I'm back from the hire firm. It rents electric wheelchairs by the day at exhibition halls and in seaside towns, mostly to people who have never driven one. It wants a one-seat, joystick-driven power chair, 500 a year.

**On the move.** Rider up to 100 kg. At least 8 km/h on the flat and 15 km on a charge. It must climb 10-degree loading ramps 10 m long, and door sills and dropped kerbs of 40 mm from a standstill. If power fails it must stop and hold, and staff must still be able to push it away.

**Where it goes.** Doors 700 mm clear, lift cars 1,100 mm deep, and an about-turn in an 1,800 mm corridor. The van's hoist takes 130 kg, batteries included. In the van, one 25 mm webbing strap pulled to 300 N holds the empty chair.

**Getting on and off.** Riders slide across from a car seat or bed, on either side. Nothing may come off for that, because loose parts get lost, and the chair must not drive meanwhile. Riders who stand up want to be carried at least 130 mm forward first, under power.

**Loads.** 1,000 N on the seat and on the footplate; 500 N on an armrest, down or rearward; 500 N rearward on the backrest; 250 N outward on the hand controls.

**Electrics.** 24 V and 700 W of rated drive power, like the rest of the fleet. It charges from their 10 A chargers, which have three-pin XLR plugs. Staff want to reach it from a phone. Batteries must come out without removing wheels or armrests.

It stands in rain, salt air and sun, and gets driven into door frames. Testing will be to EN 12184.

We have our own machining, sheet, tube, welding and paint shops, and the usual suppliers of upholstery, forgings, mouldings, electronics, extrusions, castings, rubber, pressings and composites.

The designer's answer:

## What a sill and a ramp ask of the wheels

I size for the limits: a 130 kg chair and a 100 kg rider, 230 kg in all, with the weight shared evenly. Each axle then carries 1,130 N.

- **Ramp:** 230 × 9.81 × sin 10° = 392 N, plus about 45 N of rolling drag. On 160 mm radius wheels that is 437 × 0.16 / 2 = 35 N m a side.
- **Sill:** a 250 mm front wheel meets a 40 mm edge at 47° (cos = 85/125). If it is only pushed, it needs tan 47° = 1.08 times its load. Rear tyres with a grip of 0.7 can't give that, so the front wheels must be driven.

| Choice | Option | At the brief's limits | Result |
|---|---|---|---|
| Front wheels | Castors | need 1.08 × load, get 0.7 | stall at the sill |
| | Driven plain tyres | turning drags them sideways: 1,130 × 0.7 × 0.555 = 439 N m, against at most 295 from the motors | can't turn on the spot |
| | Driven omni wheels | pull forward, roll sideways | chosen |
| Motors | Four of 175 W | an axle without grip wastes half the power | out |
| | Two of 350 W, one a side, each driving both its wheels | the axle with grip can use it all | chosen |
| Side access | Lift-off arms | loose parts | out |
| | Arms that swing up and back | stay on the chair | chosen |

The two sides steer by running at different speeds. The chair turns about the middle of its rear axle.

## One motor and one belt a side

Each bought gearmotor gives 23 N m at its rated 147 rpm, and 90 at its peak. With 320 mm tyres that is 8.9 km/h. The ramp's 35 N m lies above the rating, so it is short-time work. The sill takes up to 1,130 × (sin 47° + 0.7 × (1 − cos 47°)) × 0.16 / 2 = 86 N m, just inside the peak. With the seat 150 mm forward, 100 × 9.81 × 150 / 555 = 265 N moves to the front axle, and the sill takes up to (1,395 × sin 47° + 0.7 × 865 × (1 − cos 47°)) × 0.16 / 2 = 97 N m, which is too much.

An HTD 8M belt, 20 mm wide, drives the front wheel. Pulleys of 32 and 25 teeth give 1.28, exactly the ratio of the 160 and 125 mm wheel radii. At the motor's peak the belt pulls 90 / 0.0407 = 2,210 N; carbon cords are good for 2,600, which leaves 390 N for the slack run's tension. A flanged idler on a swinging arm tensions it, and its jack screw is reached from above with the lid on.

The motors carry spring-applied brakes. They close when power fails, and levers at the rear release them for pushing.

## A round wheel made of 24 rollers

One size of roller leaves gaps, and the wheel would thump. Twelve 50 mm rollers therefore alternate with twelve of 26 mm, which nest between their ends, and all the outlines are arcs of one 250 mm circle. Drive pushes along the roller axes, so each core has a collar that keys its TPU tread.

With 1,130 N on one small roller, its 6 mm pin sees 565 × 4.9 / 21.2 = 131 MPa. It is hardened steel.

The wheel hangs outside its bearings on a 17 mm axle: 1,130 × 98 / 482 = 230 MPa at the beam. That needs alloy steel.

## Spending 310 mm from the middle outward

The frame's walls end at 155 mm, the belt beam's lid beside the tyre at 192, the tyre at 252, the shroud's face at 268 and the arm's crest at 310. The belt thus runs inside a cast beam that also stiffens the frame, and the arm lies flat over the shroud.

## Arms that lock before the chair moves

Each arm swings 75° about a hollow pivot. 250 N on the controls, 500 mm out, loads two bushes 12 mm apart with 10.4 kN, or 38 MPa; they are rated at 140. The 25 mm journal with its 12 mm bore sees 125,000 / 1,452 = 86 MPa; its 304 stainless yields at about 205.

A spring bolt catches under a fixed keeper. Behind the tooth sits a switch that only a properly shot bolt can press. Both switches must close before the chair drives.

## Seat, back and feet

Four carriages on two rails give 150 mm of travel. A self-locking 750 N actuator moves the seat; on a 10° slope rider and seat ask about 200 N plus friction. A contact inside it closes only when its rod is fully in and the seat thus fully back. The chair drives only while that contact is closed, because with the seat forward a sill can ask 97 N m of a motor that gives 90. Ribs under the pan stay 4 mm above the deck, too little for a finger.

The footplate folds up; when it is down, it rests on the noses of the frame's axle blocks. With 1,000 N at its tip the noses carry 1,000 × 224 / 118 = 1,900 N together.

## Pieces, materials, processes

| Pieces | Material | Process | What it asks of the shape |
|---|---|---|---|
| Frame, seat pan | S235, mostly 3 mm | laser, deburr, fold, weld, powder coat | flat plates, few bends |
| Deck, back shell, beam lids | 5052-H32 | laser, deburr, fold | reliefs where folds meet |
| Beams, rims, arm cores, footplate | A356-T6 | gravity die casting, machined | even walls, draft, 1.5 mm stock on machined faces |
| Roller supports, large cores (12,000 each a year) | A380 | pressure die casting | reamed pin and bush seats |
| Small cores; all treads | PA6-GF30; TPU | moulding; overmoulding | collars |
| Shrouds, arm covers; pods; lenses; fenders | ASA; PC-ABS; PC; PP | injection moulding | 2 to 3 mm walls, draft |
| Rear pulleys and hubs; front hubs; front axles | C45; 6061-T6; 42CrMo4 | turning, milling | |
| Cushions | foam, coated cloth | moulding | |

Most covers that stand in the sun are ASA.

The laser leaves sharp edges, so the outlines and windows of all sheet and plate are rounded by 0.5 mm before folding. The clinch nuts' holes stay square, as the nuts need.

**Bought:** gearmotors, belts, idlers, solid tyres, 6003 bearings, rails, actuator, latches, joystick, controller, and two sealed 12 V, 50 Ah lead batteries. With their 29 kg the chair comes to an estimated 114 kg of the 130 allowed.

## Where the leads run

Pod leads run from the logic board into the cross tube, out through the 12 mm pivot bore and along the arm. Their 10 mm couplings pass that bore. Motor leads stay inside the frame. The antenna stands outside the metal, through the rear panel. The rider's power switch and a stop button at the rear each cut the drive without software.

## Building it, and reaching the batteries

1. Weld and coat the frame; fit gearmotors, axles, footplate, battery cover and controller.
2. Fit beams, pulleys, belts and hubs; tension the belts, close the lids, then fit the wheels.
3. Thread the pod leads while the tray is empty; fit shrouds and arms.
4. Strap in the batteries and connect them with the breaker off.
5. Lower deck, slide, seat and backrest as one unit; plug in; close the rear panel.

For service the cushion pulls off its tape. The rear panel and the logic board's cover come off to reach one plug; with that pulled, six screws free the seat unit and bare the batteries. Wheels and arms stay on.

## Check against the brief

| Target | Verdict |
|---|---|
| 8 km/h | met: 8.9 |
| 700 mm door | met: 620 wide |
| 1,100 mm lift | met: 995 long |
| 1,800 mm about-turn | met: 1,610, set by the footplate's corners |
| 130 mm forward | met: 150 |
| 24 V, 700 W, XLR at 10 A | met: 2 × 350 W; socket rated 12 A |
| Side access, nothing loose, no drive | arms swing up and stay on; the shrouds' tops stand about 17 mm above the cushion, so sliding across is to be tested, as is the interlock |
| Battery access | met: one plug and six screws free the seat unit, wheels and arms stay on |
| 130 kg | 114 estimated; to be weighed |
| 15 km | to be tested: 1,200 Wh, 60 % usable, leaves 48 Wh/km |
| Ramp, 40 mm sill | torque suffices on the ramp; on the sill only 4 % is left with the weight shared evenly, and with the seat forward it falls 7 N m short, so the chair drives only while the actuator's contact shows the seat fully back; above 54 % on the front axle the motors fall short at the sill even so, and the centre of mass has to be worked out; sill, that contact, motor heat, grip and stability to be tested |
| Stop and hold; pushing | brakes and levers fitted; the ramp asks 392 × 0.16 / 2 = 31 N m of each brake, measured at the gearmotor's output shaft, which the motor's maker must confirm; holding and pushing to be tested |
| Seat, footplate, armrest and control loads | arm pivots and their bushes hold the control load; the other load paths to be tested |
| Backrest, 500 N | to be tested: each clamp must hold 500 × 0.45 / 2 / 0.055 = 2,050 N by friction, and the bolt preload for that has to be worked out |
| Strap, 300 N | handle bracket at 110 MPa under one leg of strap; looped through, two legs make it 220, past its yield of 205, so the 2 mm bracket must be thicker; to be tested |
| Phone link, weather, knocks, EN 12184 | to be tested |

Weak spots I still have to settle:

- The front wheels run 38 mm further out than the rear, so they scrub by 17 % when turning on the spot; tread wear has to be measured.
- The chair needs more than the 1,500 mm turning space common in accessible toilets; I have yet to ask the hire firm about that.
- The wheels have no springs; tyres, treads and cushion take the bumps. Grip on uneven ground needs a trial.
- One chip on the logic board may have to shed more heat than it can, and that need is still missed. Its loss at full load and the temperature under the closed cover have to be worked out, and a heat sink sized for them. The model below doesn't have one, and I won't release the chair without it.
- The snap barbs of hub caps and pod faces, and the battery boots' seal, need trials.
- There are many screw lengths; which of them can be merged has to be worked out.

design.py (build123d, millimetres) builds the pieces and their assembly, and ends with product, the parts list, where each made piece names the folder of its shop programs. Its other words: bodies: what moves as one, the first standing still; joins: how the copies of a body hold; joints: a tree, each at 0 in the pose drawn; stops: copies that meet at the end of a range; couples: gears, screws, belts and cables; followers: pushed along until they touch; rolls: how it runs on the floor; cables: drawn only; order: each copy with the way it comes from, and how far; show: about six seconds of the product at work; along: threaded on before the wire is fixed; seat: steadied by a rider; carries: the load of its use; yearly: how many are made in a year; spec: the ratings, loads, sizes and flows of such a product; drives: what moves each axis; tools: tool points with their payload. Part 1 of 5:

FILE: design.py
"""Four-wheel-drive power chair with omni front wheels. X forward, Y to the rider's left, origin under the rear axle."""
import math
from bisect import bisect
from functools import cache
from itertools import accumulate

from build123d import *


# A name that ends in _Y is a distance from the chair's middle plane. A piece that sits on a side axis has that axis as its z, pointing outward.
SIDES = RIGHT, LEFT = -1, 1
LEAD_IN, GLUE_LINE, WASHER_T = 0.5, 0.1, 1.6
CLEAR = {3: 3.4, 4: 4.5, 5: 5.5, 6: 6.6, 8: 9, 10: 11}
PITCH = {3: 0.5, 4: 0.7, 5: 0.8, 6: 1, 8: 1.25, 10: 1.5, 16: 2}
WALL, DRAFT = 2.5, 1.5  # mouldings
STOCK = 1.5  # castings

# Axles and belts: HTD 8M, 1344 x 20
REAR_R, FRONT_R, WHEELBASE = 160, 125, 555
REAR, FRONT = (0, REAR_R), (WHEELBASE, FRONT_R)
BELT_PITCH, REAR_TEETH, FRONT_TEETH, CORD_DEPTH = 8, 32, 25, 0.686
REAR_TIP, FRONT_TIP = (round(n * BELT_PITCH / math.tau - CORD_DEPTH, 2) for n in (REAR_TEETH, FRONT_TEETH))
GROOVE_R, GROOVE_DEPTH, GROOVE_FLARE, TOOTH_ROUND = 2.7, 3.6, 8, 1  # H8M to ISO 13050
BELT_Y, BELT_W, BELT_T, PULLEY_FLANGE = 167, 20, 2.4, 3.5
GROOVE_START_Y, GROOVE_END_Y = BELT_Y - 0.5, BELT_Y + BELT_W + 1.5
IDLER, IDLER_R, IDLER_Y, IDLER_W = (225, 191), 37.5, 168, 22
IDLER_PIVOT, IDLER_ARM_Y, IDLER_ARM_T, IDLER_ARM_W, JACK = (385, 126), IDLER_Y + IDLER_W, 8, 24, (305, 158)  # the jack screw takes up 5 mm of belt and gives 1

# Frame
SHEET, THIN, BEND_R = 3, 2, 4
TRAY_Y, FLOOR_Z, TRAY_TOP, FLANGE_Y = 155, 85, 367, 181
INSIDE_Y = TRAY_Y - SHEET
TRAY_TAIL, TRAY_BACK, TRAY_SHOULDER, TRAY_NOSE = -168, -85, 414, 650
TRAY_SIDE = [(TRAY_TAIL, 70), (TRAY_NOSE, 70), (TRAY_NOSE, 102), (540, 172), (452, 172), (TRAY_SHOULDER, 352), (TRAY_SHOULDER, 380),
             (TRAY_BACK, 380), (TRAY_BACK, 150), (TRAY_TAIL, 120)]
DECK_SCREWS = [(x, s * 170) for s in SIDES for x in (-12, 200, 395)]
BULKHEAD_X, BULKHEAD_TOP = 68, 360
HARNESS_HOLES, HARNESS_D = [(s * 90, 300) for s in SIDES], 30
SIDE_WAY, SIDE_WAY_D, PLUG_WAY_D = (152, 316), 12, 16
MOTOR_HOLES = [(i * 29, REAR_R + j * 29) for i in (-1, 1) for j in (-1, 1)]
BEAM_BOLTS = [(140, 142), (330, 128), (440, 124)]
POST_W, PANEL_Z = 22, (92, 358)
PANEL_SCREWS = [(s * (INSIDE_Y - POST_W / 2), z) for s in SIDES for z in (135, 315)]
HEEL_WALL_X, BLOCK_T, BLOCK_TOP, BLOCK_NOSE = 528, 10, 146, (670, 690)
BLOCK_Y = INSIDE_Y - BLOCK_T
TIPPER, TIPPER_R, TIPPER_W = (-148, 103), 50, 24
BATTERY = (165, 197, 170)  # 12 V 50 Ah case
BATTERY_PLAY, BATTERY_STOP = 1.5, (5, 10, 80)  # play on each side, as cases are sold to 2 mm either way
BATTERY_PITCH = BATTERY[0] + 2 * BATTERY_PLAY + BATTERY_STOP[0]
BATTERY_X, STRAP_W, STRAP_FOOT_Y = [162 + k * BATTERY_PITCH for k in range(2)], 30, 126
STRAP_GAP, SPONGE_T, SPONGE_L = 7, 10, 160

# Deck and battery cover
DECK_Z, DECK_BACK, DECK_FRONT, DECK_Y, SKIRT_Z = TRAY_TOP + SHEET, -102, 439, 188, 331
DECK_WAY = (12, 48)
COVER_FOOT, COVER_TOP, COVER_LEAN, COVER_BACK, COVER_WALL = (462, 182), 345, 11.5, 290, 3
COVER_NOSE_Y, COVER_SIDE_Y, COVER_CORNER = 165, 183, 20
COVER_ARCH = [(COVER_BACK - 10, 248), (345, 245, 120), (418, 222, 16), (444, FLOOR_Z), (COVER_BACK - 10, FLOOR_Z)]
HANDLE_UP, HANDLE_L, HANDLE_D, HANDLE_OUT, HANDLE_SCREW_Y, HANDLE_HOLE = 16, 68, 15, 16, 20, 14

# Side beams
BEAM_WALL, BEAM_PARTING_Y, BEAM_FLOOR_Y, BEAM_PAD_Y, BEAM_REAR_Y, BEAM_FRONT_Y = 6, 163, 160, 164, 190, 212
BEAM_RAMP, BEAM_TOP = (160, 200), 178
BEAM_OUTLINE = [(-58, 104, 54), (548, 77, 300), (660, 80, 22), (660, BEAM_TOP, 42), (286, BEAM_TOP, 10), (270, 244, 30), (190, 244, 30), (166, 207, 12), (-58, 222, 56)]
LID_OUTLINE = [*BEAM_OUTLINE[:6], (206, 244, 0), (194, 241, 0), (183, 233, 0), (166, 207, 0), BEAM_OUTLINE[-1]]  # straight across its joggle
LID_SCREWS = [(-51, 161), (110, 203), (110, 104), (320, 170), (320, 95), (470, 170), (470, 88), (652, 120), (268, 223)]
FENDER_SCREWS, FENDER_SCREW_Y = (-15, 15), 200

# Omni wheel
OMNI_Y, PAIRS = 262, 12
STEP = 360 / PAIRS
BIG_AXIS, BIG_HALF, BIG_HUB, BIG_CORE_R, BIG_GROOVES = 100, 17.5, 7, 21.5, (3.5, 10.5)
SMALL_AXIS, SMALL_HALF, SMALL_CORE_R, SMALL_GROOVES = 112, 11, 7.5, (3.7,)
BIG_COLLAR, SMALL_COLLAR, BIG_CORE_HALF, CUP_R, LIP_R = (2, 1.2), (1.5, 1.5), 15.5, (19, 19.4), 19.9  # a collar's half width and height
LARGE_PIN_L, SMALL_PIN_L, RING_PLAY = 26, 32, 0.4
PIN_D, PIN_SEAT, PIN_SLIP, PIN_LEAD, BIG_JOURNAL = 6, 5.98, 6.02, 6.6, 8
BUSH_WALL, BUSH_L, BUSH_FLANGE, END_PLAY, CUP_RIBS, GATE_FLAT = 1, 6, 1, 0.3, 8, 0.1
SMALL_SEAT, BIG_SEAT = (d + 2 * BUSH_WALL + 0.01 for d in (PIN_D, BIG_JOURNAL))  # H7, as the bushes ask
SUPPORT_HALF, FORK_HALF, SUPPORT_BOLT_R, SUPPORT_PEG_R, PEG_D = 14, 6, 64.5, 53, 5
DISC_R, DISC_T, RING_T, RING_BORE = 71, 5, 2, 92
DISC_Y, RING_Y = OMNI_Y - SUPPORT_HALF - DISC_T, OMNI_Y + SUPPORT_HALF
HUB_Y, HUB_END_Y, HUB_D, HUB_PILOT, HUB_BOLT_R, HUB_BOLTS = 166, 260, 70, 44, 28.5, 6
AXLE_D, BEARING_D, BEARING_W, BEARING_Y, AXLE_END_Y = 17, 35, 10, (168, 248), 284  # 6003
SPACER_D, SPACER_WALL, SPACER_L, SHIM_T, BIG_WASHER_T = 22, 2, BEARING_Y[1] - BEARING_Y[0] - BEARING_W, 1, 3
FENDER_R, FENDER_LIP_Y, FENDER_WALL_Y, FENDER_CUT, TAB_HALF, TAB_Y = 39, 293, 215.5, 16, 36, 190
STAY_W, STAY_R, STAY_TOP = 50, 35, 134
CAP_LINES, CAP_LINE_R = 24, (12, 66)

# Rear wheel
SHAFT_D, KEY, KEY_Y, KEYWAY_TO = 20, 6, (167, 223), 12.8  # DIN 6885 key 6 x 6
PULLEY_Y, WHEEL_Y, NUT_Y, SHAFT_END_Y = 165, 195, 226, 249
COVER_WELL_R, COVER_WELL = 7, 3  # sinks the wheel cover's screw clear of the shroud
PULLEY_HOLES, PULLEY_HOLE_R, PULLEY_HOLE_D = 6, 27.5, 13
BOSS_D, WHEEL_FLANGE_D, WHEEL_FLANGE_T, WHEEL_BOLT_R, WHEEL_BOLTS = 36, 76, 8, 29, 6
TYRE_Y, TYRE_W, RIM_R, RIM_HALF, RIM_LIP, WHEEL_COVER_R = 224, 56, 101.5, 23, 4, 128  # rim 203 for 12.5 x 2.25

# Shrouds and arm pivots
PIVOT, SHROUD_R, SHROUD_Y, SHROUD_FACE_Y, SHROUD_WALL = (114, 305), 197, 222, 268, 3
SHROUD_SECTION = [(0, SHROUD_FACE_Y, 0), (130, SHROUD_FACE_Y, 8), (146, 275, 16), (194, 262, 20), (SHROUD_R, SHROUD_Y, 0)]
RIM_BAND_Y, RIM_BAND = 239, 0.8
TYRE_NOTCH_R, TYRE_NOTCH_Y = 164, 257.5  # too near the tyre for a finger
LAMP_ANGLE, LENS_HALF, LENS_R, LENS_RIM, LENS_SEAT = 137, 62, 31, 1.5, (172, 243)
LAMP_AT, LAMP_Y, LAMP_SCREW, LAMP_PLUGS = (-108, 124), 247, 18, [(6, -5), (6, 6)]
WINDOW_R, WINDOW_ACROSS, WINDOW_SILL = 178, (-22, 33), 234
SOCKET_ANGLE, SOCKET_Y, SOCKET_D, SOCKET_HOLE, SOCKET_FLAT = -4, 239, 22, 22.5, 194.3
TUBE_D, TUBE_WALL, TUBE_END_Y = 34, 3, 225
STOP_T, STOP_R, STOP_ANGLE, STOP_D = 8, 70, -10, 16
STOP_Y = SHROUD_FACE_Y - SHROUD_WALL - STOP_T
SHROUD_SCREWS = [(108, a) for a in (-10, 55, 120)]
JOURNAL_D, JOURNAL_Y, ARM_BUSH_D, ARM_BUSH_FLANGE, ARM_HUB_L, PIVOT_BORE, PIVOT_END_Y = 25, 265.5, 28, 1.5, 20, 12, 301
PIVOT_FLATS, FRICTION_D, FRICTION_T = 21, 40, 3
ARM_HUB_D, ARM_FLANGE_D, ARM_BOLT_R = 36, 72, 29
LATCH_U, LATCH_HALF, LATCH_Y, BOLT_D, BOLT_TIP, LATCH_STROKE = (210, 242), 14, STOP_Y - STOP_T / 2, 10, 199, 10
LATCH_SCREWS = [(u, s * 8) for u in (216, 236) for s in SIDES]
KEEPER_U, KEEPER_V, KEEPER_TOOTH, KEEPER_BAY = (85, BOLT_TIP - 1.5), (-10, 34), 208, (148, 11)
SENSOR_D, SENSOR_U, SENSOR_LUG_U, SENSOR_LUG_W, THIN_NUT = 8, (160, 194), 170, 18, 4
PLUNGER_D, PLUNGER_TRAVEL = 4, (-1.5, 1.5)  # from where the shot bolt holds it

# Arms: u runs along the arm, v across it and up
ARM_ANGLE, ARM_L, ARM_SWING, ARM_Y, ARM_BLEND, CORE_T = 40, 500, 75, 276, 12, 8
CORE_Y = ARM_Y + CORE_T
ROOT_R, ROOT_T, HUB_SEAT_R, HUB_SEAT_T, REST_BOSS_T = 58, 14.5, 37, 11, 12
ARM_RIB_V, ARM_RIB_T, ARM_RIB = 25, 8, [(32, 0), (35, 21, 4), (90, 26, 60), (250, 26, 200), (388, 10, 2), (389, 0)]  # u, height
DISC_SECTION = [(0, 294, 0), (113, 294, 14), (129, 303, 13), (141, 297, 8), (143, ARM_Y, 0)]
RIDGE = [(-30, 31, 310, 3), (10, 35, 310, 3), (70, 46, 310, 3), (145, 52, 310, 3), (220, 52, 310, 3), (350, 52, 310, 3), (485, 52, 310, 3)]  # u, half width, crest, fullness
ARM_SEAM_R, ARM_SEAM, ARM_SEAM_Y = 160, (1, 0.5), 290  # width, depth
TONGUE_TIP, TONGUE_R, TONGUE_CUT = 468, 60, [(396, ARM_Y - 1), (ARM_L, ARM_Y - 1), (ARM_L, 301), (444, 301)]
COVER_SCREWS = [(u, s * v) for u, v in ((222, 37), (383, 14)) for s in SIDES]
NECK_SCREWS = [(408, s * 17) for s in SIDES]
REST_SCREWS = [(362, 36), (316, 36), (320, 10), (336, 0), (308, -12)]
SPARE_HOLE = (359, -17)
POD_R, POD_Y, POD_SCREW_R, POD_SCREW_ANGLES = 63, 238, 38, (150, 270, 30)
POD_CAP = [(394, 48, 303, 2.4), (414, 48.5, 304, 2.4), (436, 52, 305, 2.3), (468, 59, 306.5, 2.5), (ARM_L + POD_R, POD_R, 310, 3)]
POD_PAD_ANGLE, POD_PAD, RING_GROOVE = 52, (14, 11, 0.8), (0.5, 2, 0.8)  # the pad's width, length and height; the groove's edges and depth
TURRET_D, TURRET_TOP, TURRET_HOLE, LUG_X, LUG_Y, CORE_TOP = 50, 67, 34, 19, 2, 42
KEYS, KEY_D, WEB_D, WEB_T = [(i * 6, j * 6.5) for j in (-1, 1) for i in (-1, 1)], 7, 10, 0.6
CHARGE_LIGHTS, SPEED_LIGHTS = [(4 * k, 0) for k in range(-2, 3)], [(4 * k, 13) for k in range(-1, 2)]
PIPE_D, PIPE_L, PIPE_GRIP, LIGHT_BAR, BAR_FOOT, BAR_LIFT = 2, 12.7, 0.1, 4.4, 11.5, 1.2
PAD_SCREW, PAD_SPACER, SWITCH_H = 17, 12, 5
POWER_D, POWER_WELL_D, POWER_Y = 19, 30, 304
STICK_TILT, STICK_PIVOT, STICK_D, KNOB_HOLE = 20, 58, 6, 22

# Armrests, in side view
REST_T, REST_ROUND, REST_W, REST_SHEET, REST_BEND = 15, 5, 46, 6, 10
REST_Y = ARM_Y - REST_T
REST_Z, REST_BACK, REST_KNEE, REST_SLOPE, REST_NOSE = 637, 56, 306, 42, 54
NOSE_D = 24
REST_GROOVES, REST_GROOVE = [[(270, 8), (270, -14)], [(286, 7), (286, -7)]], (3, 0.6)  # ends on the arm; width, depth

# Seat, backrest and bin
SEAT_TRAVEL, RAIL_Y, RAIL_X, RAIL_L, RAIL_PITCH, CARRIAGE_X, CARRIAGE_H, CARRIAGE_HOLE = 150, 120, 38, 400, 60, (88, 245), 40, 17.5  # HGH25
PAN_Z, PAN_BACK, PAN_FRONT, PAN_Y, PAN_LIP = DECK_Z + CARRIAGE_H, 0, 486, 196, 22
SEAT_Z = PAN_Z + SHEET
RIB_Y, RIB_H, KEY_HOLE = 154, 36, 14
GUARD_X, GUARD_Y, GUARD_H, GUARD_T, GUARD_FOOT = (-24, 165), (-24, 62), 36.5, 1.5, 22
ACTUATOR_X, ACTUATOR_EYE, EYE_H = 18, 290, 22
CUSHION_BACK, CUSHION_FRONT, CUSHION_Y, CUSHION_H = 69, 499, 211, 72
CUSHION_ROWS = [(60, 0, 0), (200, 9, 6), (360, 15, 8), (508, 22, -1)]  # x, depth of the thigh hollows, depth in the middle
CLOTH_T, HEM, SEAM_W, SEAM_DEPTH, WELT_D = 0.8, 4, 3, 2.4, 5
FRONT_SEAM, SIDE_SEAM, BACK_PANEL = [(132, 9), (185, 57)], [(318, 15), (416, 60)], (264, 300, 45)
TAPE, TAPE_AT = (240, 25, 2), [(210, s * 75) for s in SIDES]
RECLINE, RECLINE_RANGE, CLAMP_R, BRACKET_T, BRACKET_Y, BRACKET_L = (32, 442), (-10, 5), 55, 5, 184, 64
CLAMP_D, CLAMP_WASHER_T = 10, 2.5
UPRIGHT_T, UPRIGHT_LEAN = 10, 8
BACK_FOOT, BACK_LEAN, BACK_SCREWS, BACK_FLANGE = (38, 588), 14, ((-21, 60), (-21, 160)), 38
BACK_T, BACK_FLANGE_X, BACK_NOTCH_R = 4, (12, 192), 12  # the shell's sheet, its flanges' ends, and the round above them
BACK_ROWS = [(0, 150, 20, 14), (4, 160, 38, 26), (16, 173, 52, 33), (45, 181, 62, 37), (110, 183, 68, 38), (190, 183, 68, 38), (255, 179, 59, 36),
             (290, 166, 48, 33), (307, 143, 36, 26), (312, 128, 20, 14)]  # height, half width, wing, middle
BIN_PLAN, BIN_H, BIN_SCREWS = [(-102, -204), (-26, -166), (-26, 166), (-102, 204)], 118, [(-62, s * 110) for s in SIDES]
BIN_RIBS = (-165, -55, 55, 165)

# Footplate and heel tray
HEEL_BACK, HEEL_X, HEEL_TOP, CHEEK_Y, HEEL_Y, CHEEK_END = 490, 536, 186, 134, 151, (660, 112)
FOOT_HINGE, FOOT_PIN_D, FOOT_TOP, FOOT_TIP, FOOT_Y, FOOT_NECK_Y, FOOT_LIFT = (572, 101), 10, 110, 796, 156, 130, 107
FOOT_PIN_L, FOOT_PIN_Y = 40, TRAY_Y - 0.5
HEEL_SCREWS, HEEL_FLOOR_END = [(549, s * 110) for s in SIDES], 558
DASHES, DASH = [(x, y) for x in (598, 652, 708, 764) for y in (-108, -54, 0, 54, 108)], (7, 26, 1.5)
HEEL_DENTS, HEEL_DENT = [(582, y) for y in (-54, 0, 54)], (22, 40, 1)
DRAIN, DRAIN_TOP = (10, 18), 104

# Electrics
MODULE, MODULE_Z, MODULE_SCREWS = (40, 96, 150), 185, [(s * 38, z) for s in SIDES for z in (102, 268)]
LOGIC, LOGIC_Z, LOGIC_HOLES, STANDOFF_H, BOARD_T = (116, 72), 315, [(i * 53, j * 31) for j in (-1, 1) for i in (-1, 1)], 8, 1.6
HOOD_HALF, HOOD_TOP, HOOD_FOOT, HOOD_WALL, HOOD_POST = 62, 40, -42, 2, 30
HORN, HORN_SLOT, HORN_SLOTS = (37, 20), (22, 3), 4
BREAKER, BREAKER_SCREW, TOGGLE_WINDOW, STOP_BUTTON = (0, 135), 30, (18, 34, 2), (0, 320)
BREAKER_POST, BREAKER_POST_X = (48, 16, 200), TRAY_BACK + 2 * SHEET  # width, flange, top
ANTENNA, ANTENNA_D, ANTENNA_L, ANTENNA_STUD = (0, 187), 14, 28, (8, 11)
MOTOR_X, MOTOR_Y, LEVER_Z = -16, 106, 344
CORD_D, CLIP_T, CLIP_REACH, ARM_CLIPS = 4, 1.2, 7, (190, 448)
PLATE_CLIPS = [((-48, 78), LAMP_ANGLE), ((0, 95), 0)]  # on the stop plate: the place, and the way that the lead runs
COUPLING_D, COUPLING_U, COUPLING_L = 10, 118, 66


def polar(r, angle, about=(0, 0)):
    return about[0] + r * math.cos(math.radians(angle)), about[1] + r * math.sin(math.radians(angle))


def turned_by(point, angle, about=(0, 0)):
    """A point of a frame that stands at about and is turned by angle."""
    return polar(point[1], angle + 90, polar(point[0], angle, about))


def slope(angle):
    return math.tan(math.radians(angle))


def on_arm(u, v):
    return turned_by((u, v), ARM_ANGLE, PIVOT)


def less(point, origin):
    return point[0] - origin[0], point[1] - origin[1]


def outline(corners):
    """A face through corners (x, y) or (x, y, radius)."""
    turn = sum(a[0] * b[1] - a[1] * b[0] for a, b in zip(corners, [*corners[1:], corners[0]]))
    face = Face(Wire.make_polygon([c[:2] for c in (corners if turn > 0 else corners[::-1])]))
    for x, y, r in (c for c in corners if len(c) > 2 and c[2]):
        face = face.fillet_2d(r, [face.vertices().sort_by_distance((x, y, 0))[0]])
    return face if face.normal_at().Z > 0 else Face(Wire([e.reversed() for e in face.outer_wire().order_edges()[::-1]]))


def facing_down(corners, z):
    return Plane((0, 0, z), x_dir=(1, 0, 0), z_dir=(0, 0, -1)) * outline([(x, -y, *r) for x, y, *r in corners])


def moved_in(path, by, closed=False):
    """Corners (x, y, radius) of a path, moved to its right by so much."""
    out = []
    for k, (x, y, r) in enumerate(path):
        ways = [(Vector(path[(i + 1) % len(path)][:2]) - Vector(path[i][:2])).normalized() for i in (k - 1, k) if closed or 0 <= i < len(path) - 1]
        a, b = ways[0], ways[-1]
        shift = (a + b).cross(Vector(0, 0, 1)) * (by / (1 + a.dot(b)))
        out.append((x + shift.X, y + shift.Y, r and r + by * math.copysign(1, a.cross(b).Z)))
    return out


def strip(middle, width):
    """A band about a path of corners (x, y, radius)."""
    return outline(moved_in(middle, -width / 2) + moved_in(middle, width / 2)[::-1])


def folded(points, thickness, radius=BEND_R):
    """The section of bent sheet that lies to the right of a path."""
    middle = moved_in([(*p, radius + thickness / 2 if 0 < k < len(points) - 1 else 0) for k, p in enumerate(points)], thickness / 2)
    return strip([(x, y, r and radius + thickness / 2) for x, y, r in middle], thickness)


def spin(section):
    """Revolves corners (r, z) about z."""
    revolve(Plane.XZ * outline(section), Axis.Z)


def bowl(section, inset, below=0):
    """The solid of revolution under a path that runs from the axis to the rim, moved in by inset."""
    path = moved_in(section, inset)
    (r0, z0, _), (r1, z1, _), z = path[-2], path[-1], section[-1][1] - below
    return Solid.revolve(Plane.XZ * outline([*path[:-1], (r1 + (r1 - r0) * (z - z1) / (z1 - z0), z), (0, z)]), 360, Axis.Z)


def post(points, d, z0, z1, draft=0, mode=Mode.ADD):
    """Round posts along z, d across at z0, that narrow toward z1 by draft."""
    far, length = d / 2 - abs(z1 - z0) * slope(draft), abs(z1 - z0)
    planes = [Plane((*p, z0), x_dir=(1, 0, 0), z_dir=(0, 0, z1 - z0)) for p in points]
    add([Solid.make_cone(d / 2, far, length, p) if draft else Solid.make_cylinder(d / 2, length, p) for p in planes], mode=mode)


def bore(points, d, z0, z1, draft=0):
    post(points, d, z0, z1, draft, Mode.SUBTRACT)


def drilled(holes):
    """Holes (at, along, d, depth) that end in the drill's point."""
    for at, along, d, depth in holes:
        plane = Plane(at, z_dir=along)
        add([Solid.make_cylinder(d / 2, depth + 1, plane.offset(-1)), Solid.make_cone(d / 2, 0, 0.3 * d, plane.offset(depth))], mode=Mode.SUBTRACT)


def lead_ins(holes, mouth):
    add([Solid.make_cone(mouth / 2 + 0.5, d / 2, (mouth - d) / 2 + 0.5, Plane(at, z_dir=along).offset(-0.5)) for at, along, d, _ in holes], mode=Mode.SUBTRACT)


def stroke(ends, width):
    """A straight line of that width with round ends."""
    (x0, y0), (x1, y1) = ends
    with BuildSketch(mode=Mode.PRIVATE) as line:
        with Locations(((x0 + x1) / 2, (y0 + y1) / 2)):
            SlotCenterToCenter(math.dist(*ends), width, rotation=math.degrees(math.atan2(y1 - y0, x1 - x0)))
    return line.face()


def bosses(points, hole, z, body, wall=WALL):
    """Screw bosses that rise from z to a shell's wall and are cored as far; body(inset) is the shell's mass."""
    in_wall, hollow, high = body(wall / 2), body(wall + 0.2), 30
    for at in points:
        add(Solid.make_cone(1.2 * hole, 1.2 * hole + high * slope(1), high, Plane((*at, z))) & in_wall)
        add(Solid.make_cone(hole / 2, hole / 2 - high * slope(0.6), high, Plane((*at, z))) & hollow, mode=Mode.SUBTRACT)


def block(x, y, z, mode=Mode.ADD):
    """A box between the limits x, y and z."""
    add(Solid.make_box(x[1] - x[0], y[1] - y[0], z[1] - z[0], Plane((x[0], y[0], z[0]))), mode=mode)


def hump(x, half, z0, z1, n):
    """A section across X: a superellipse of fullness n on a flat base, whose sides lean in by the draft."""
    lean, turns = 2 * slope(DRAFT) * (z1 - z0), [k * math.pi / 400 for k in range(401)]
    rise = [math.sin(t) ** (2 / n) if 0 < k < 400 else 0 for k, t in enumerate(turns)]
    fine = [Vector(x, (half - lean * r) * math.copysign(abs(math.cos(t)) ** (2 / n), math.cos(t)), z0 + (z1 - z0) * r) for t, r in zip(turns, rise)]
    run = [0, *accumulate((b - a).length for a, b in zip(fine, fine[1:]))]
    spots = [(bisect(run, s := run[-1] * k / 12) - 1, s) for k in range(1, 12)]
    points = [fine[0], *(fine[i] + (fine[i + 1] - fine[i]) * ((s - run[i]) / (run[i + 1] - run[i])) for i, s in spots), fine[-1]]
    ways = [Vector(0, -lean, way * (z1 - z0)).normalized() * (run[-1] / 12) for way in (1, -1)]
    return Wire([Edge.make_spline(points, ways, parameters=list(range(13)), scale=False), Edge.make_line(fine[-1], fine[0])])


def even(rows, count):
    """Rows at even steps, on curves that pass through the given ones and never overshoot them."""
    steps = [math.hypot(b[0] - a[0], max(abs(v - u) for u, v in zip(a[1:], b[1:]))) for a, b in zip(rows, rows[1:])]
    rates = [[(v - u) / h for u, v in zip(a, b)] for a, b, h in zip(rows, rows[1:], steps)]
    slopes = [rates[0], *([2 * p * q / (p + q) if p * q > 0 else 0 for p, q in zip(a, b)] for a, b in zip(rates, rates[1:])), rates[-1]]
    out = []
    for i in range(count):
        s, k = i * sum(steps) / (count - 1), 0
        while k < len(steps) - 1 and s > steps[k]:
            s, k = s - steps[k], k + 1
        t, h = s / steps[k], steps[k]
        out.append([(1 + 2 * t) * (1 - t) ** 2 * a + t * (1 - t) ** 2 * h * p + t * t * (3 - 2 * t) * b + t * t * (t - 1) * h * q
                    for a, b, p, q in zip(rows[k], rows[k + 1], slopes[k], slopes[k + 1])])
    return out


def ridge(rows, inset, dome):
    """A smooth solid on the arm's face through rows (u, half width, crest, fullness), moved in by inset. Its first row is the tip of a dome."""
    way, base = math.copysign(1, rows[1][0] - rows[0][0]), ARM_Y - 1 - inset / 2
    (tip, half, crest, n), *rest = [(u, h - inset, z - inset, n) for u, h, z, n in rows]
    nose = [(tip + way * (inset + (dome - inset) * (1 - math.sqrt(1 - f * f))), half * f, base + (crest - base) * f ** 0.7, n)
            for f in (0.12, 0.2, 0.3, 0.4, 0.5, 0.6, 0.7, 0.8, 0.87, 0.93, 0.97, 0.99, 1)]
    rest[-1] = (rest[-1][0] + way * inset, *rest[-1][1:])
    return Solid.make_loft([hump(u, h, base, z, n) for u, h, z, n in even(nose + rest, 36)])


def other_hand(make):
    """The left-hand twin of a piece that sits on a side axis."""
    with BuildPart() as part:
        add(make().mirror(Plane.XZ))
    return part.part


# ---------------------------------------------------------------- Shrouds

LAMP_SCREWS = [(LAMP_AT[0], LAMP_AT[1] + s * LAMP_SCREW) for s in SIDES]
SOCKET_LEAN = math.degrees(math.atan2(SHROUD_R - SHROUD_SECTION[-2][0], SHROUD_SECTION[-2][1] - SHROUD_Y))
SOCKET_FACE = Rot(0, 0, SOCKET_ANGLE) * Pos(SOCKET_FLAT, 0, SOCKET_Y) * Rot(0, 90 - SOCKET_LEAN, 0)
LENS_PLACE = Pos(LENS_SEAT[0], 0, LENS_SEAT[1]) * Rot(0, 42, 0)


def shroud_body(inset):
    return bowl(SHROUD_SECTION, inset, inset).cut(Solid.make_box(60, 120, 20).moved(SOCKET_FACE * Pos(-30, -60, -inset)))


def keeper_notch():
    """Where the latch keeper comes through the rim, behind the arm"""
    plan = outline([(*turned_by((u, v), ARM_ANGLE), 2) for u, v in ((170, KEEPER_V[0] - 3), (210, KEEPER_V[0] - 3), (210, KEEPER_V[1] + 3), (170, KEEPER_V[1] + 3))])
    return Solid.extrude_taper(plan.moved(Pos(0, 0, SHROUD_Y - 1)), (0, 0, STOP_Y + 2 - SHROUD_Y), 2)


def lamp_window():
    """Through the shoulder and the rim under the lens, so that the lamp shines astern"""
    (near, far), outside = WINDOW_ACROSS, SHROUD_R + 8
    plan = outline([(*turned_by(c, LAMP_ANGLE), 4) for c in ((WINDOW_R, near), (outside, near), (outside, far), (WINDOW_R, far))])
    return Solid.extrude_taper(plan.moved(Pos(0, 0, WINDOW_SILL)), (0, 0, ARM_Y + 4 - WINDOW_SILL), -2)


def rim_band():
    """The step round the rim, which stops at the tail lamp."""
    r = SHROUD_R - (RIM_BAND_Y - SHROUD_Y) * slope(SOCKET_LEAN)
    section = Plane.XZ * outline([(SHROUD_R - 1, SHROUD_Y), (SHROUD_R + RIM_BAND, SHROUD_Y), (r + RIM_BAND, RIM_BAND_Y), (r - 1, RIM_BAND_Y)])
    return Solid.revolve(section.rotate(Axis.Z, -90), 90 + LAMP_ANGLE - 22, Axis.Z).cut(Solid.make_box(60, 120, 20).moved(SOCKET_FACE * Pos(-30, -60, 0)))


@cache
def shroud_moulding():
    with BuildPart() as part:
        add([shroud_body(0), rim_band()])
        add(shroud_body(SHROUD_WALL), mode=Mode.SUBTRACT)
        bosses(LAMP_SCREWS, 2.4, LAMP_Y, shroud_body, SHROUD_WALL)  # for the lamp board
        bore([less(REAR, PIVOT)], 2 * TYRE_NOTCH_R + 4, SHROUD_Y - 1, TYRE_NOTCH_Y, 3)
        add(keeper_notch(), mode=Mode.SUBTRACT)
        bore([(0, 0)], ARM_FLANGE_D + 8, STOP_Y, ARM_Y)
        bore([polar(STOP_R, STOP_ANGLE)], STOP_D + 6, STOP_Y, ARM_Y)
        bore([polar(*p) for p in SHROUD_SCREWS], CLEAR[5], STOP_Y, ARM_Y)
        add(lamp_window(), mode=Mode.SUBTRACT)
    return part.part


def make_right_shroud():
    with BuildPart() as part:
        add(shroud_moulding())
        with Locations(SOCKET_FACE):
            Cylinder(SOCKET_HOLE / 2, 12, mode=Mode.SUBTRACT)
    return part.part


def make_left_shroud():
    return other_hand(shroud_moulding)


def lens_body(inset):
    with BuildPart() as part:
        with BuildSketch():
            Ellipse(LENS_R - inset, LENS_HALF - inset)
            split(bisect_by=Plane.YZ)
        revolve(axis=Axis.Y)
    return part.part.rotate(Axis.Y, 90)


def lens_seat():
    return bowl(SHROUD_SECTION, 0, LENS_R).rotate(Axis.Z, 180).moved(LENS_PLACE.inverse())


def make_lens():
    """A blister with a low upright rim that sits on the shroud."""
    blister = lens_body(0).cut(lens_seat()).solid()
    seat = [f for f in blister.faces() if f.normal_at().Z < 0]
    with BuildPart() as part:
        add([blister.moved(Pos(0, 0, LENS_RIM)), *(Solid.extrude(f, (0, 0, LENS_RIM)) for f in seat)])
        add(lens_body(WALL).moved(Pos(0, 0, LENS_RIM)), mode=Mode.SUBTRACT)
    return part.part


# ---------------------------------------------------------------- Arms and pods

@cache
def arm_body(inset):
    """The disc and the ridge, blended where they meet."""
    disc = bowl(DISC_SECTION, inset, 2 + inset)
    body = disc.fuse(ridge(RIDGE, inset, 26)).split(Plane.XY.offset(ARM_Y - inset / 4)).solid()
    flank = body.faces().filter_by(GeomType.BSPLINE).sort_by(SortBy.AREA)[-1]
    return body.fillet(ARM_BLEND + inset, [e for e in flank.edges() if (e @ 0.5).Z > ARM_Y + 0.5 and disc.distance_to(e @ 0.5) < 0.01])


def make_arm_cover():
    with BuildPart() as seam:  # across the ridge, where it leaves the disc
        post([(0, 0)], 2 * ARM_SEAM_R + ARM_SEAM[0], ARM_SEAM_Y, ARM_Y + 40)
        bore([(0, 0)], 2 * ARM_SEAM_R - ARM_SEAM[0], ARM_SEAM_Y, ARM_Y + 40)
        add(arm_body(0).moved(Pos(0, 0, -ARM_SEAM[1])), mode=Mode.SUBTRACT)
    with BuildPart() as part:
        add(arm_body(0))
        add(seam.part, mode=Mode.SUBTRACT)
        add(arm_body(WALL), mode=Mode.SUBTRACT)
        with BuildSketch(Plane.XY.offset(ARM_Y - 1)):  # the tongue that laps over the pod
            with Locations((TONGUE_TIP - TONGUE_R, 0)):
                Rectangle(100, 2 * TONGUE_R - 2, align=(Align.MIN, Align.CENTER))
                Circle(TONGUE_R, mode=Mode.SUBTRACT)
        extrude(amount=40, mode=Mode.SUBTRACT)
        with BuildSketch(Plane.XZ):
            Polygon(*TONGUE_CUT, align=None)
        extrude(amount=60, both=True, mode=Mode.SUBTRACT)
        bosses(COVER_SCREWS, 2.9, CORE_Y, arm_body)
    return part.part


POD_UP = 90 - ARM_ANGLE
POD_SCREWS = [polar(POD_SCREW_R, a - ARM_ANGLE, (ARM_L, 0)) for a in POD_SCREW_ANGLES]


def turret(inset, frame):
    """The round seat of the joystick or the keypad, half on each pod shell; its top is gabled for draft."""
    seat = Solid.make_cone(TURRET_D / 2 + 2 - inset, TURRET_D / 2 - inset, 32 - inset, Plane((0, 0, TURRET_TOP - 32)))
    gable = Face(Wire.make_polygon([(-40, y, z - inset) for y, z in ((-40, TURRET_TOP - 0.7), (0, TURRET_TOP), (40, TURRET_TOP - 0.7), (40, 80), (-40, 80))]))
    return seat.cut(Solid.extrude(gable, (80, 0, 0))).moved(frame)


def turret_hole(frame):
    """With two notches on the seam, for the lugs of the joystick or the keypad."""
    with BuildPart() as part:
        post([(0, 0)], TURRET_HOLE, TURRET_TOP - 8, TURRET_TOP + 4)
        block((-LUG_X - 0.2, LUG_X + 0.2), (-LUG_Y - 0.1, LUG_Y + 0.1), (TURRET_TOP - 8, TURRET_TOP + 4))
    return part.part.moved(frame)


def lugs():
    for s in SIDES:
        block(sorted((s * (TURRET_HOLE / 2 - 1), s * LUG_X)), (-LUG_Y, LUG_Y), (TURRET_TOP - WALL - 0.4, TURRET_TOP))


CAP_TURRET = Pos(ARM_L, 0, ARM_Y) * Rot(0, 0, -ARM_ANGLE) * Rot(-90, 0, 0)
BARREL_TURRET = Rot(-90, 0, 0)


def cap_body(inset):
    return ridge(POD_CAP[::-1], inset, POD_R).fuse(turret(inset, CAP_TURRET))


@cache
def make_right_pod_cap():
    with BuildPart() as part:
        add(cap_body(0))
        add(cap_body(WALL), mode=Mode.SUBTRACT)
        split(bisect_by=Plane.XY.offset(ARM_Y))
        add(turret_hole(CAP_TURRET), mode=Mode.SUBTRACT)
        bosses(POD_SCREWS + NECK_SCREWS, 2.9, CORE_Y, cap_body)
    return part.part


def power_well(grow):
    """Sinks the power switch below the cap's crest, where a door frame can't press it"""
    return Solid.make_cone(POWER_WELL_D / 2 + grow, POWER_WELL_D / 2 + grow + 10 * slope(20), 10, Plane((ARM_L, 0, POWER_Y - grow)))


def make_left_pod_cap():
    wide, long, high = POD_PAD
    with BuildPart() as pad:  # in front of the keypad; it starts at the seam, so that it draws
        with BuildSketch(Plane.XY.offset(ARM_Y)):
            with Locations(Pos(ARM_L, 0) * Rot(0, 0, ARM_ANGLE - POD_PAD_ANGLE) * Pos(POD_R + high, 0)):
                RectangleRounded(10, wide, 1.5, align=(Align.MAX, Align.CENTER))
        extrude(amount=long, taper=3)
        add(cap_body(WALL / 2).mirror(Plane.XZ), mode=Mode.SUBTRACT)
    with BuildPart() as part:
        add([make_right_pod_cap().mirror(Plane.XZ), pad.part])
        add(power_well(WALL) & Solid.make_cylinder(POWER_WELL_D, 10 - WALL / 2, Plane((ARM_L, 0, POD_CAP[-1][2] - 10))))
        add(power_well(0), mode=Mode.SUBTRACT)
        bore([(ARM_L, 0)], POWER_D + 0.3, POWER_Y - WALL, POWER_Y)
    return part.part


BARREL_L = ARM_Y - POD_Y
BARREL_SECTION = [(0, BARREL_L, 0), (POD_R - BARREL_L * slope(DRAFT), BARREL_L, 2.8), (POD_R, 0, 0)]
BARREL_SCREWS = [polar(POD_SCREW_R, a) for a in POD_SCREW_ANGLES]


def barrel_body(inset):
    return bowl(BARREL_SECTION, inset, 1 + inset).fuse(turret(inset, BARREL_TURRET))


def make_pod_barrel():
    """Its z points inboard from the arm's face."""
    with BuildPart() as part:
        add(barrel_body(0))
        add(barrel_body(WALL), mode=Mode.SUBTRACT)
        split(bisect_by=Plane.XY)
        add(turret_hole(BARREL_TURRET), mode=Mode.SUBTRACT)
        post(BARREL_SCREWS, 11.5, 0, BARREL_L - 1, -1)  # screw wells
        bore(BARREL_SCREWS, 7.5, WALL, BARREL_L + 1, -1)
        bore(BARREL_SCREWS, 3.9, -1, WALL)
    return part.part


FACE_R = 57
FACE_BARB, BARB_H, BARBS, BARB_W = 0.8, 1.5, 3, 8


def barbs(section):
    """Short catches round a rim, the first on x. Their backs slope, so that the piece can be prised off"""
    with BuildPart() as barb:
        spin(section)
        block((0, 100), (-BARB_W / 2, BARB_W / 2), (-10, 10), Mode.INTERSECT)
    with BuildPart() as part:
        with PolarLocations(0, BARBS):
            add(barb.part)
    return part.part


def face_body(inset):
    return bowl([(0, 10, 0), (20, 10, 120), (42, 2.6, 2), (51, 7.5, 4), (FACE_R - 0.3, 7.5, 2.2), (FACE_R, 0, 0)], inset, inset)


def make_pod_face():
    """Its barbs snap behind the ring."""
    tip, root = FACE_R + FACE_BARB, FACE_R - 0.5
    catches = barbs([(root, 0), (tip, 0), (tip, BARB_H - 0.5), (root, BARB_H + FACE_BARB)])
    with BuildPart() as part:
        add([face_body(0), catches])
        add(face_body(2), mode=Mode.SUBTRACT)
    return part.part


RING_SEAT, POD_RING_R = round(POD_R - (BARREL_L - 3) * slope(DRAFT) + 0.05, 1), POD_R + 2
POD_RING_SECTION = [(RING_SEAT, -3), (POD_RING_R, -3), (POD_RING_R, 8, 5), (FACE_R + 1, 8), (FACE_R + 0.3, 7), (FACE_R + 0.3, BARB_H + 0.05),
                    (FACE_R + FACE_BARB + 0.3, BARB_H + 0.05), (FACE_R + FACE_BARB + 0.3, 0), (RING_SEAT, 0)]


def make_pod_ring():
    *edges, depth = RING_GROOVE
    with BuildPart() as part:
        spin(POD_RING_SECTION)
        with BuildSketch(Plane.XZ):
            with Locations((POD_RING_R, sum(edges) / 2)):
                Rectangle(2 * depth, edges[1] - edges[0])
        revolve(axis=Axis.Z, mode=Mode.SUBTRACT)
    return part.part


def make_knob():
    with BuildPart() as part:
        spin([(0, 0), (8.5, 0, 1), (12.5, 32), (12.5, 44, 10), (0, 44)])
        drilled([((0, 0, 0), (0, 0, 1), STICK_D, KNOB_HOLE)])
    return part.part


# ---------------------------------------------------------------- Armrests

REST_END = polar(REST_NOSE, -REST_SLOPE, (REST_KNEE, REST_Z))
NOSE_PEG = turned_by((13.5, 13), -REST_SLOPE, REST_END)
STRIP_SEATS = [Pos(x, 0, REST_Z) for x in (128, 154)] + [Pos(REST_END[0], 0, REST_END[1]) * Rot(0, REST_SLOPE, 0) * Pos(-10, 0, 0)]
STRIP_HOLES = [((p.position.X - PIVOT[0], p.position.Z - PIVOT[1], REST_T / 2), (*polar(1, -90 - p.orientation.Y), 0), 4, 10) for p in STRIP_SEATS]
REST_PATH = [REST_END, (REST_KNEE, REST_Z), (REST_BACK, REST_Z)]


FRAME_HOLES = [less(p, PIVOT) for p in [*(on_arm(*p) for p in REST_SCREWS), NOSE_PEG]]
FRAME_GROOVES = [[turned_by(p, ARM_ANGLE) for p in ends] for ends in REST_GROOVES]


def armrest_profile():
    """In side view about the pivot: strut, bow, lower bar and the plate that is screwed to the arm."""
    nose = [(*turned_by(c, -REST_SLOPE, REST_END), c[2]) for c in ((-20, -15, 7), (-20, 0, 5.2), (1, 0, 2.5), (1, 27, 11), (27, 27, 11))]
    plate = [(*on_arm(u, v), r) for u, v, r in ((388, 40, 8), (332, -26, 10), (262, -24, 8), (244, 16, 8), (304, 28, 7), (302, 53, 7))]
    rim = [(108, REST_Z, 5.2), (166, REST_Z, 5.2), (218, 566, 6), (254, 591, 62), (309, 567, 6), *nose, *plate, (236, 482, 36), (140, 616, 30), (108, REST_Z - 12, 5.2)]
    with BuildSketch() as profile:
        add(outline([(*less(c, PIVOT), c[2]) for c in rim]))
        add(outline([(*less(c, PIVOT), c[2]) for c in ((226, 550, 6), (248, 516, 14), (293, 554, 6), (255, 571, 30))]), mode=Mode.SUBTRACT)
    return profile.face()


def make_armrest_frame():
    profile = armrest_profile()
    with BuildPart() as part:
        extrude(profile, REST_T)
        fillet(part.edges().filter_by(Plane.XY), REST_ROUND)  # bars and plate of one thickness
        for ends in FRAME_GROOVES:
            for z in (0, REST_T - REST_GROOVE[1]):
                extrude(stroke(ends, REST_GROOVE[0]).moved(Pos(0, 0, z)), REST_GROOVE[1], mode=Mode.SUBTRACT)
        bore(FRAME_HOLES, CLEAR[6], 0, REST_T)
        drilled(STRIP_HOLES)
    return part.part


def make_armrest_strip():
    with BuildPart() as part:
        extrude(folded([less(p, PIVOT) for p in REST_PATH], REST_SHEET, REST_BEND), REST_W / 2, both=True)
        fillet(part.edges().filter_by(Axis.Y).group_by(Axis.X)[0], 14)
        drilled(((*at[:2], 0), -Vector(along), CLEAR[4], REST_SHEET + 1) for at, along, _, _ in STRIP_HOLES)
    return part.part


PAD_FOOT = moved_in([(*p, 0) for p in REST_PATH], REST_SHEET)
PAD_ORIGIN = PAD_FOOT[1][:2]


def make_armrest_pad():
    """Its origin is the knee of the strip, z up."""
    end, back = less(PAD_FOOT[0], PAD_ORIGIN), REST_BACK - PAD_ORIGIN[0]
    with BuildPart() as part:
        with BuildSketch(Plane.XZ):
            add(outline([(back, 0), (0, 0), end, polar(17, 90 - REST_SLOPE, end), (8, 20, 18), (back + 1, 15, 6)]))
        extrude(amount=REST_W, both=True)
        with BuildSketch(Plane.XY.offset(end[1] - 1)):
            with Locations((back - 1.5, 0)):
                RectangleRounded(400, REST_W + 5, 16, align=(Align.MIN, Align.CENTER))
        extrude(amount=80, taper=2, mode=Mode.INTERSECT)
        with Locations([Pos(-PAD_ORIGIN[0], 0, -PAD_ORIGIN[1]) * seat * Pos(0, 0, REST_SHEET) for seat in STRIP_SEATS]):  # room for the screw heads
            Cone(11, 3.5, 6, mode=Mode.SUBTRACT)
    return part.part


# ---------------------------------------------------------------- Seat, backrest and bin

@cache
def cushion_body(inset):
    def wave(x, hollow, middle):
        half = [(CUSHION_Y + 12, 2), (175, -hollow * 0.3), (108, -hollow), (52, -(hollow + middle) / 2), (0, -middle)]
        points = [(x, y, CUSHION_H - inset + z) for y, z in half] + [(x, -y, CUSHION_H - inset + z) for y, z in half[-2::-1]]
        return Wire([Edge.make_spline(points), *Wire.make_polygon([points[-1], (x, points[-1][1], -1), (x, points[0][1], -1), points[0]], close=False).edges()])
    with BuildPart() as part:
        with BuildSketch():
            with Locations((CUSHION_BACK + inset, 0)):
                RectangleRounded(CUSHION_FRONT - CUSHION_BACK - 2 * inset, 2 * (CUSHION_Y - inset), 12 - inset, align=(Align.MIN, Align.CENTER))
        extrude(amount=CUSHION_H + 10, taper=DRAFT)
        add(Solid.make_loft([wave(*row) for row in CUSHION_ROWS]), mode=Mode.INTERSECT)
        fillet(part.faces().sort_by(Axis.Z)[-1].edges(), 7 - inset)
    return part.part

def make_cushion():
    with BuildPart() as part:
        add(cushion_body(CLOTH_T))
        with BuildSketch():  # room for the screw heads
            with Locations(*[(CARRIAGE_X[1], s * RAIL_Y) for s in SIDES], (ACTUATOR_EYE, 0)):
                RectangleRounded(60, 52, 8)
        extrude(amount=5, taper=15, mode=Mode.SUBTRACT)
        with BuildSketch():  # and for the tapes
            with Locations(*TAPE_AT):
                RectangleRounded(TAPE[0] + 6, TAPE[1] + 6, 3)
        extrude(amount=TAPE[2], taper=15, mode=Mode.SUBTRACT)
    return part.part


def welted_cushion(inset):
    """Four slanted welts take in the cloth at the front corners."""
    with BuildPart() as part:
        add(cushion_body(inset))
        for s in SIDES:
            front = Plane((CUSHION_FRONT, 0, 0), x_dir=(0, 1, 0), z_dir=(1, 0, slope(DRAFT)))
            flank = Plane((0, s * CUSHION_Y, 0), x_dir=(-s, 0, 0), z_dir=(0, s, slope(DRAFT)))
            for plane, seam, hand in ((front, FRONT_SEAM, s), (flank, SIDE_SEAM, -s)):
                start, end = (plane.offset(-CLOTH_T).from_local_coords((hand * a, z)) for a, z in seam)
                with BuildPart(mode=Mode.PRIVATE) as welt:
                    with BuildSketch():
                        SlotCenterToCenter((end - start).length, WELT_D - 2 * inset)
                        split(bisect_by=Plane.XZ)
                    revolve(axis=Axis.X)
                add(welt.part.moved(Plane((start + end) / 2, x_dir=end - start, z_dir=plane.z_dir).location))
        walls = part.faces().filter_by(GeomType.PLANE).filter_by(lambda f: abs(f.normal_at().Z) < 0.1)
        fillet([e for wall in walls for foot in wall.inner_wires() for e in foot.edges()], 1 + inset)
    return part.part


def make_cushion_cover():
    with BuildPart() as part:
        add(welted_cushion(0))
        split(bisect_by=Plane.XY.offset(HEM))
        add(welted_cushion(CLOTH_T), mode=Mode.SUBTRACT)
    return part.part


@cache
def back_body(inset):
    """X runs up its flat back, z forward."""
    def section(x, half, wing, middle):
        side = [(half, 0), (half - 2.5, 0.5 * wing), (half - 10, 0.88 * wing), (half - 26, wing), (0.5 * half, middle + 0.38 * (wing - middle)), (0, middle)]
        points = [(x, y, z) for y, z in side] + [(x, -y, z) for y, z in side[-2::-1]]
        return Wire([Edge.make_spline(points, parameters=[0, 1, 1.9, 2.7, 5, 8, 11, 13.3, 14.1, 15, 16]), Edge.make_line(points[-1], points[0])])
    high = BACK_ROWS[-1][0]
    return Solid.make_loft([section(x + inset * (1 - 2 * x / high), *(v - inset for v in row)) for x, *row in even(BACK_ROWS, 28)])


@cache
def seamed_back(inset):
    """A sunk seam runs round its middle panel."""
    with BuildPart(mode=Mode.PRIVATE) as seam:
        with BuildSketch(Plane.XY.offset(HEM)):
            with Locations((BACK_ROWS[-1][0] / 2, 0)):
                for grow, mode in ((inset / 2, Mode.ADD), (-SEAM_W - inset / 2, Mode.SUBTRACT)):
                    RectangleRounded(BACK_PANEL[0] + 2 * grow, BACK_PANEL[1] + 2 * grow, BACK_PANEL[2] + grow, mode=mode)
        extrude(amount=80)
        add(back_body(inset).moved(Pos(0, 0, -SEAM_DEPTH)), mode=Mode.SUBTRACT)
        fillet(seam.faces().filter_by(GeomType.BSPLINE).edges(), 0.6 + inset)
    with BuildPart() as part:
        add(back_body(inset))
        add(seam.part, mode=Mode.SUBTRACT)
    return part.part


def make_back_cushion():
    with BuildPart() as part:
        add(seamed_back(CLOTH_T))
    return part.part


def make_back_cover():
    with BuildPart() as part:
        add(seamed_back(0))
        split(bisect_by=Plane.XY.offset(1))
        add(seamed_back(CLOTH_T), mode=Mode.SUBTRACT)
    return part.part


CLAMP = polar(CLAMP_R, 90 + UPRIGHT_LEAN, RECLINE)
BACK_BOLTS = [turned_by(p, BACK_LEAN, BACK_FOOT) for p in BACK_SCREWS]


def make_upright():
    """In side view about the recline pivot."""
    with BuildPart() as part:
        with BuildSketch():
            add(outline([(*turned_by(c, UPRIGHT_LEAN), c[2]) for c in ((-27, -22, 20), (29, -22, 20), (29, 90, 60), (22, 330, 14), (-23, 330, 14), (-27, 250, 90))]))
            add(outline([(*turned_by(c, UPRIGHT_LEAN), c[2]) for c in ((-9, 100, 8), (15, 100, 8), (13, 190, 8), (-9, 190, 8))]), mode=Mode.SUBTRACT)
            add(outline([(*turned_by(c, UPRIGHT_LEAN), c[2]) for c in ((-10, 226, 8), (12, 226, 8), (11, 286, 8), (-9, 286, 8))]), mode=Mode.SUBTRACT)
        extrude(amount=UPRIGHT_T)
        bore([(0, 0)], 8.2, 0, UPRIGHT_T)
        bore([less(CLAMP, RECLINE)], CLAMP_D + 0.3, 0, UPRIGHT_T)
        bore([less(p, RECLINE) for p in BACK_BOLTS], 6, 0, UPRIGHT_T)
    return part.part


def bin_body(inset):
    with BuildPart() as part:
        plan = outline(moved_in([(*p, 12) for p in BIN_PLAN[::-1]], inset + slope(2) * inset * -1, True))
        extrude(plan.moved(Pos(0, 0, BIN_H + inset)), BIN_H, dir=(0, 0, -1), taper=2)
        fillet(part.edges().group_by(Axis.Z)[0], 6 - inset)
    return part.part


def make_bin():
    with BuildPart() as part:
        add(bin_body(0))
        add(bin_body(WALL), mode=Mode.SUBTRACT)
        with BuildSketch(Plane.XY.offset(WALL / 2)):
            with Locations(*[(BIN_PLAN[0][0], y) for y in BIN_RIBS]):
                Rectangle(32, 4)
        ribs = extrude(amount=BIN_H - 2 * WALL, taper=0.6, mode=Mode.PRIVATE)
        add(ribs & bin_body(WALL / 2))
        bore(BIN_SCREWS, CLEAR[6], -1, 4)
    return part.part


# ---------------------------------------------------------------- Battery cover, fenders and footplate

def cover_body(inset, z0, z1, back):
    """The battery cover's mass: a leaning front, and sides that step out twice in a slanted scoop."""
    def plan(z):
        up = z - COVER_FOOT[1]
        front, step, crease = COVER_FOOT[0] - up * slope(COVER_LEAN), 402 - up * 0.36, 345 - up * 0.16
        half = [(front, COVER_NOSE_Y - 2, COVER_CORNER), (step, COVER_NOSE_Y + 1, 10), (step - 13, COVER_NOSE_Y + 9, 10), (crease, COVER_NOSE_Y + 10, 6), (crease - 9, COVER_SIDE_Y - 2.5, 6), (200, COVER_SIDE_Y + 2, 0)]
        return outline(moved_in([(x, y, r) for x, y, r in half[::-1]] + [(x, -y, r) for x, y, r in half], inset)).moved(Pos(0, 0, z)).outer_wire()
    return Solid.make_loft([plan(z0), plan(z1)], ruled=True).split(Plane.YZ.offset(back))


COVER_FACE = Pos(COVER_FOOT[0], 0, COVER_FOOT[1]) * Rot(0, 90 - COVER_LEAN, 0) * Rot(0, 0, 90) * Pos(0, HANDLE_UP, 0)
HANDLE_SCREWS = [(s * HANDLE_SCREW_Y, 0) for s in SIDES]


def cover_arch():
    """The sides' lower edge rises over the beams."""
    return Solid.extrude(Plane.XZ.offset(-2 * COVER_SIDE_Y) * outline(COVER_ARCH), (0, -4 * COVER_SIDE_Y, 0))


def battery_cover_moulding():
    with BuildPart() as part:
        add(cover_body(0, COVER_FOOT[1], COVER_TOP, COVER_BACK))
        add(cover_body(COVER_WALL, COVER_FOOT[1] - 5, COVER_TOP + 5, COVER_BACK - 5), mode=Mode.SUBTRACT)
        add(cover_arch(), mode=Mode.SUBTRACT)
    return part.part


def make_battery_cover():
    with BuildPart() as part:
        add(battery_cover_moulding())
        with Locations(COVER_FACE):
            with Locations(*HANDLE_SCREWS):
                Cylinder(CLEAR[6] / 2, 12, mode=Mode.SUBTRACT)
    return part.part


FENDER_Z = BEAM_TOP - 0.5  # the beam's top falls by its draft
STAY_SEAT = FENDER_Z - FRONT_R
FENDER_SEAT = STAY_SEAT + SHEET


def fender_body(inset):
    """About the axle, y outward and z up: a torus round the rollers that runs into a coned inner wall."""
    r, lean = FENDER_R - inset, 5
    foot = polar(r, -90 + lean, (BIG_AXIS, OMNI_Y))
    lip = polar(r, 62, (BIG_AXIS, OMNI_Y))
    with BuildPart() as part:
        with BuildSketch():
            with BuildLine():
                ThreePointArc(foot, (BIG_AXIS + r, OMNI_Y), lip)
                Polyline(lip, (lip[0] - 4, lip[1] + 8 + inset), (0, lip[1] + 8 + inset), (0, foot[1] - foot[0] * slope(lean)), foot)
            make_face()
        revolve(axis=Axis.Y)
    return part.part


def make_fender():
    with BuildPart() as part:
        add(fender_body(0))
        add(fender_body(WALL), mode=Mode.SUBTRACT)
        block((-150, 150), (FENDER_WALL_Y, FENDER_LIP_Y), (FENDER_CUT, 150), Mode.INTERSECT)
        block((-TAB_HALF, TAB_HALF), (TAB_Y, 230), (0, FENDER_SEAT), Mode.SUBTRACT)
        with BuildSketch(Plane.XY.offset(FENDER_SEAT)):
            add(outline([(-TAB_HALF, 220.5), (-TAB_HALF, TAB_Y, 10), (TAB_HALF, TAB_Y, 10), (TAB_HALF, 220.5)]))
        extrude(amount=WALL)
        bore([(x, FENDER_SCREW_Y) for x in FENDER_SCREWS], CLEAR[5], FENDER_SEAT, FENDER_SEAT + WALL)
    return part.part


def make_fender_stay():
    """In the fender's frame. It rises inside the fender and bears its crown when a foot lands there"""
    y, r = OMNI_Y - STAY_R, STAY_R - SHEET / 2
    middle = [(TAB_Y, STAY_SEAT + SHEET / 2, 0), (y + SHEET / 2, STAY_SEAT + SHEET / 2, 1.5 * SHEET), (y + SHEET / 2, STAY_TOP - SHEET / 2, r), (OMNI_Y + 3, STAY_TOP - SHEET / 2, 0)]
    with BuildPart() as part:
        extrude(Plane.YZ * strip(middle, SHEET), STAY_W / 2, both=True)
        bore([(x, FENDER_SCREW_Y) for x in FENDER_SCREWS], CLEAR[5], STAY_SEAT, FENDER_SEAT)
    return part.part


HEEL_FLOOR, HEEL_LIP = FLOOR_Z + WALL, 168


def heel_body(inset):
    """The heel tray's mass, seen from above: a ledge and two falling cheeks round a pocket."""
    with BuildPart() as part:
        with BuildSketch(Plane.XZ):
            path = moved_in([(HEEL_BACK - 3, 160, 0), (HEEL_BACK, HEEL_TOP, 8), (HEEL_X + 16, HEEL_TOP, 24), (*CHEEK_END, 0)], inset)
            far = polar(14, math.degrees(math.atan2(CHEEK_END[1] - HEEL_TOP, CHEEK_END[0] - HEEL_X - 16)), path[-1])
            add(outline([*path[:-1], far, (far[0], 70), (path[0][0] - 3, 70)]))
        extrude(amount=HEEL_Y + 10, both=True)
        with BuildSketch(Plane.XY.offset(HEEL_FLOOR - inset)):
            with Locations((HEEL_X + 3 - inset, 0)):
                RectangleRounded(250, 2 * (CHEEK_Y - 3 + inset), 12 + inset, align=(Align.MIN, Align.CENTER))
        extrude(amount=120, taper=-2, mode=Mode.SUBTRACT)
        brim = part.edges().filter_by(lambda e: (e @ 0.5).Z > CHEEK_END[1] and abs((e @ 0.5).Y) < HEEL_Y and HEEL_X - 8 < (e @ 0.5).X and abs((e % 0.5).Z) < 0.9)
        fillet(brim, 6 - inset)
    return part.part


def hinge_slot():
    """Open downward, so that the tray goes on over the footplate's pins"""
    half = FOOT_PIN_D / 2 + 1
    section = outline([(FOOT_HINGE[0] - half - 0.6, FLOOR_Z - 1), (FOOT_HINGE[0] + half + 0.6, FLOOR_Z - 1), *[(FOOT_HINGE[0] + s * half, FOOT_HINGE[1] + half, 5) for s in SIDES[::-1]]])
    return Solid.extrude(Plane.XZ.offset(-HEEL_Y) * section, (0, -2 * HEEL_Y, 0))


def heel_drain():
    """In the middle of the pocket's back wall, down through the floor."""
    with BuildPart() as part:
        with BuildSketch(Plane.XY.offset(FLOOR_Z - 1)):
            with Locations((HEEL_X + 2, 0)):
                RectangleRounded(*DRAIN, 2)
        extrude(amount=DRAIN_TOP - FLOOR_Z + 1, taper=2)
    return part.part
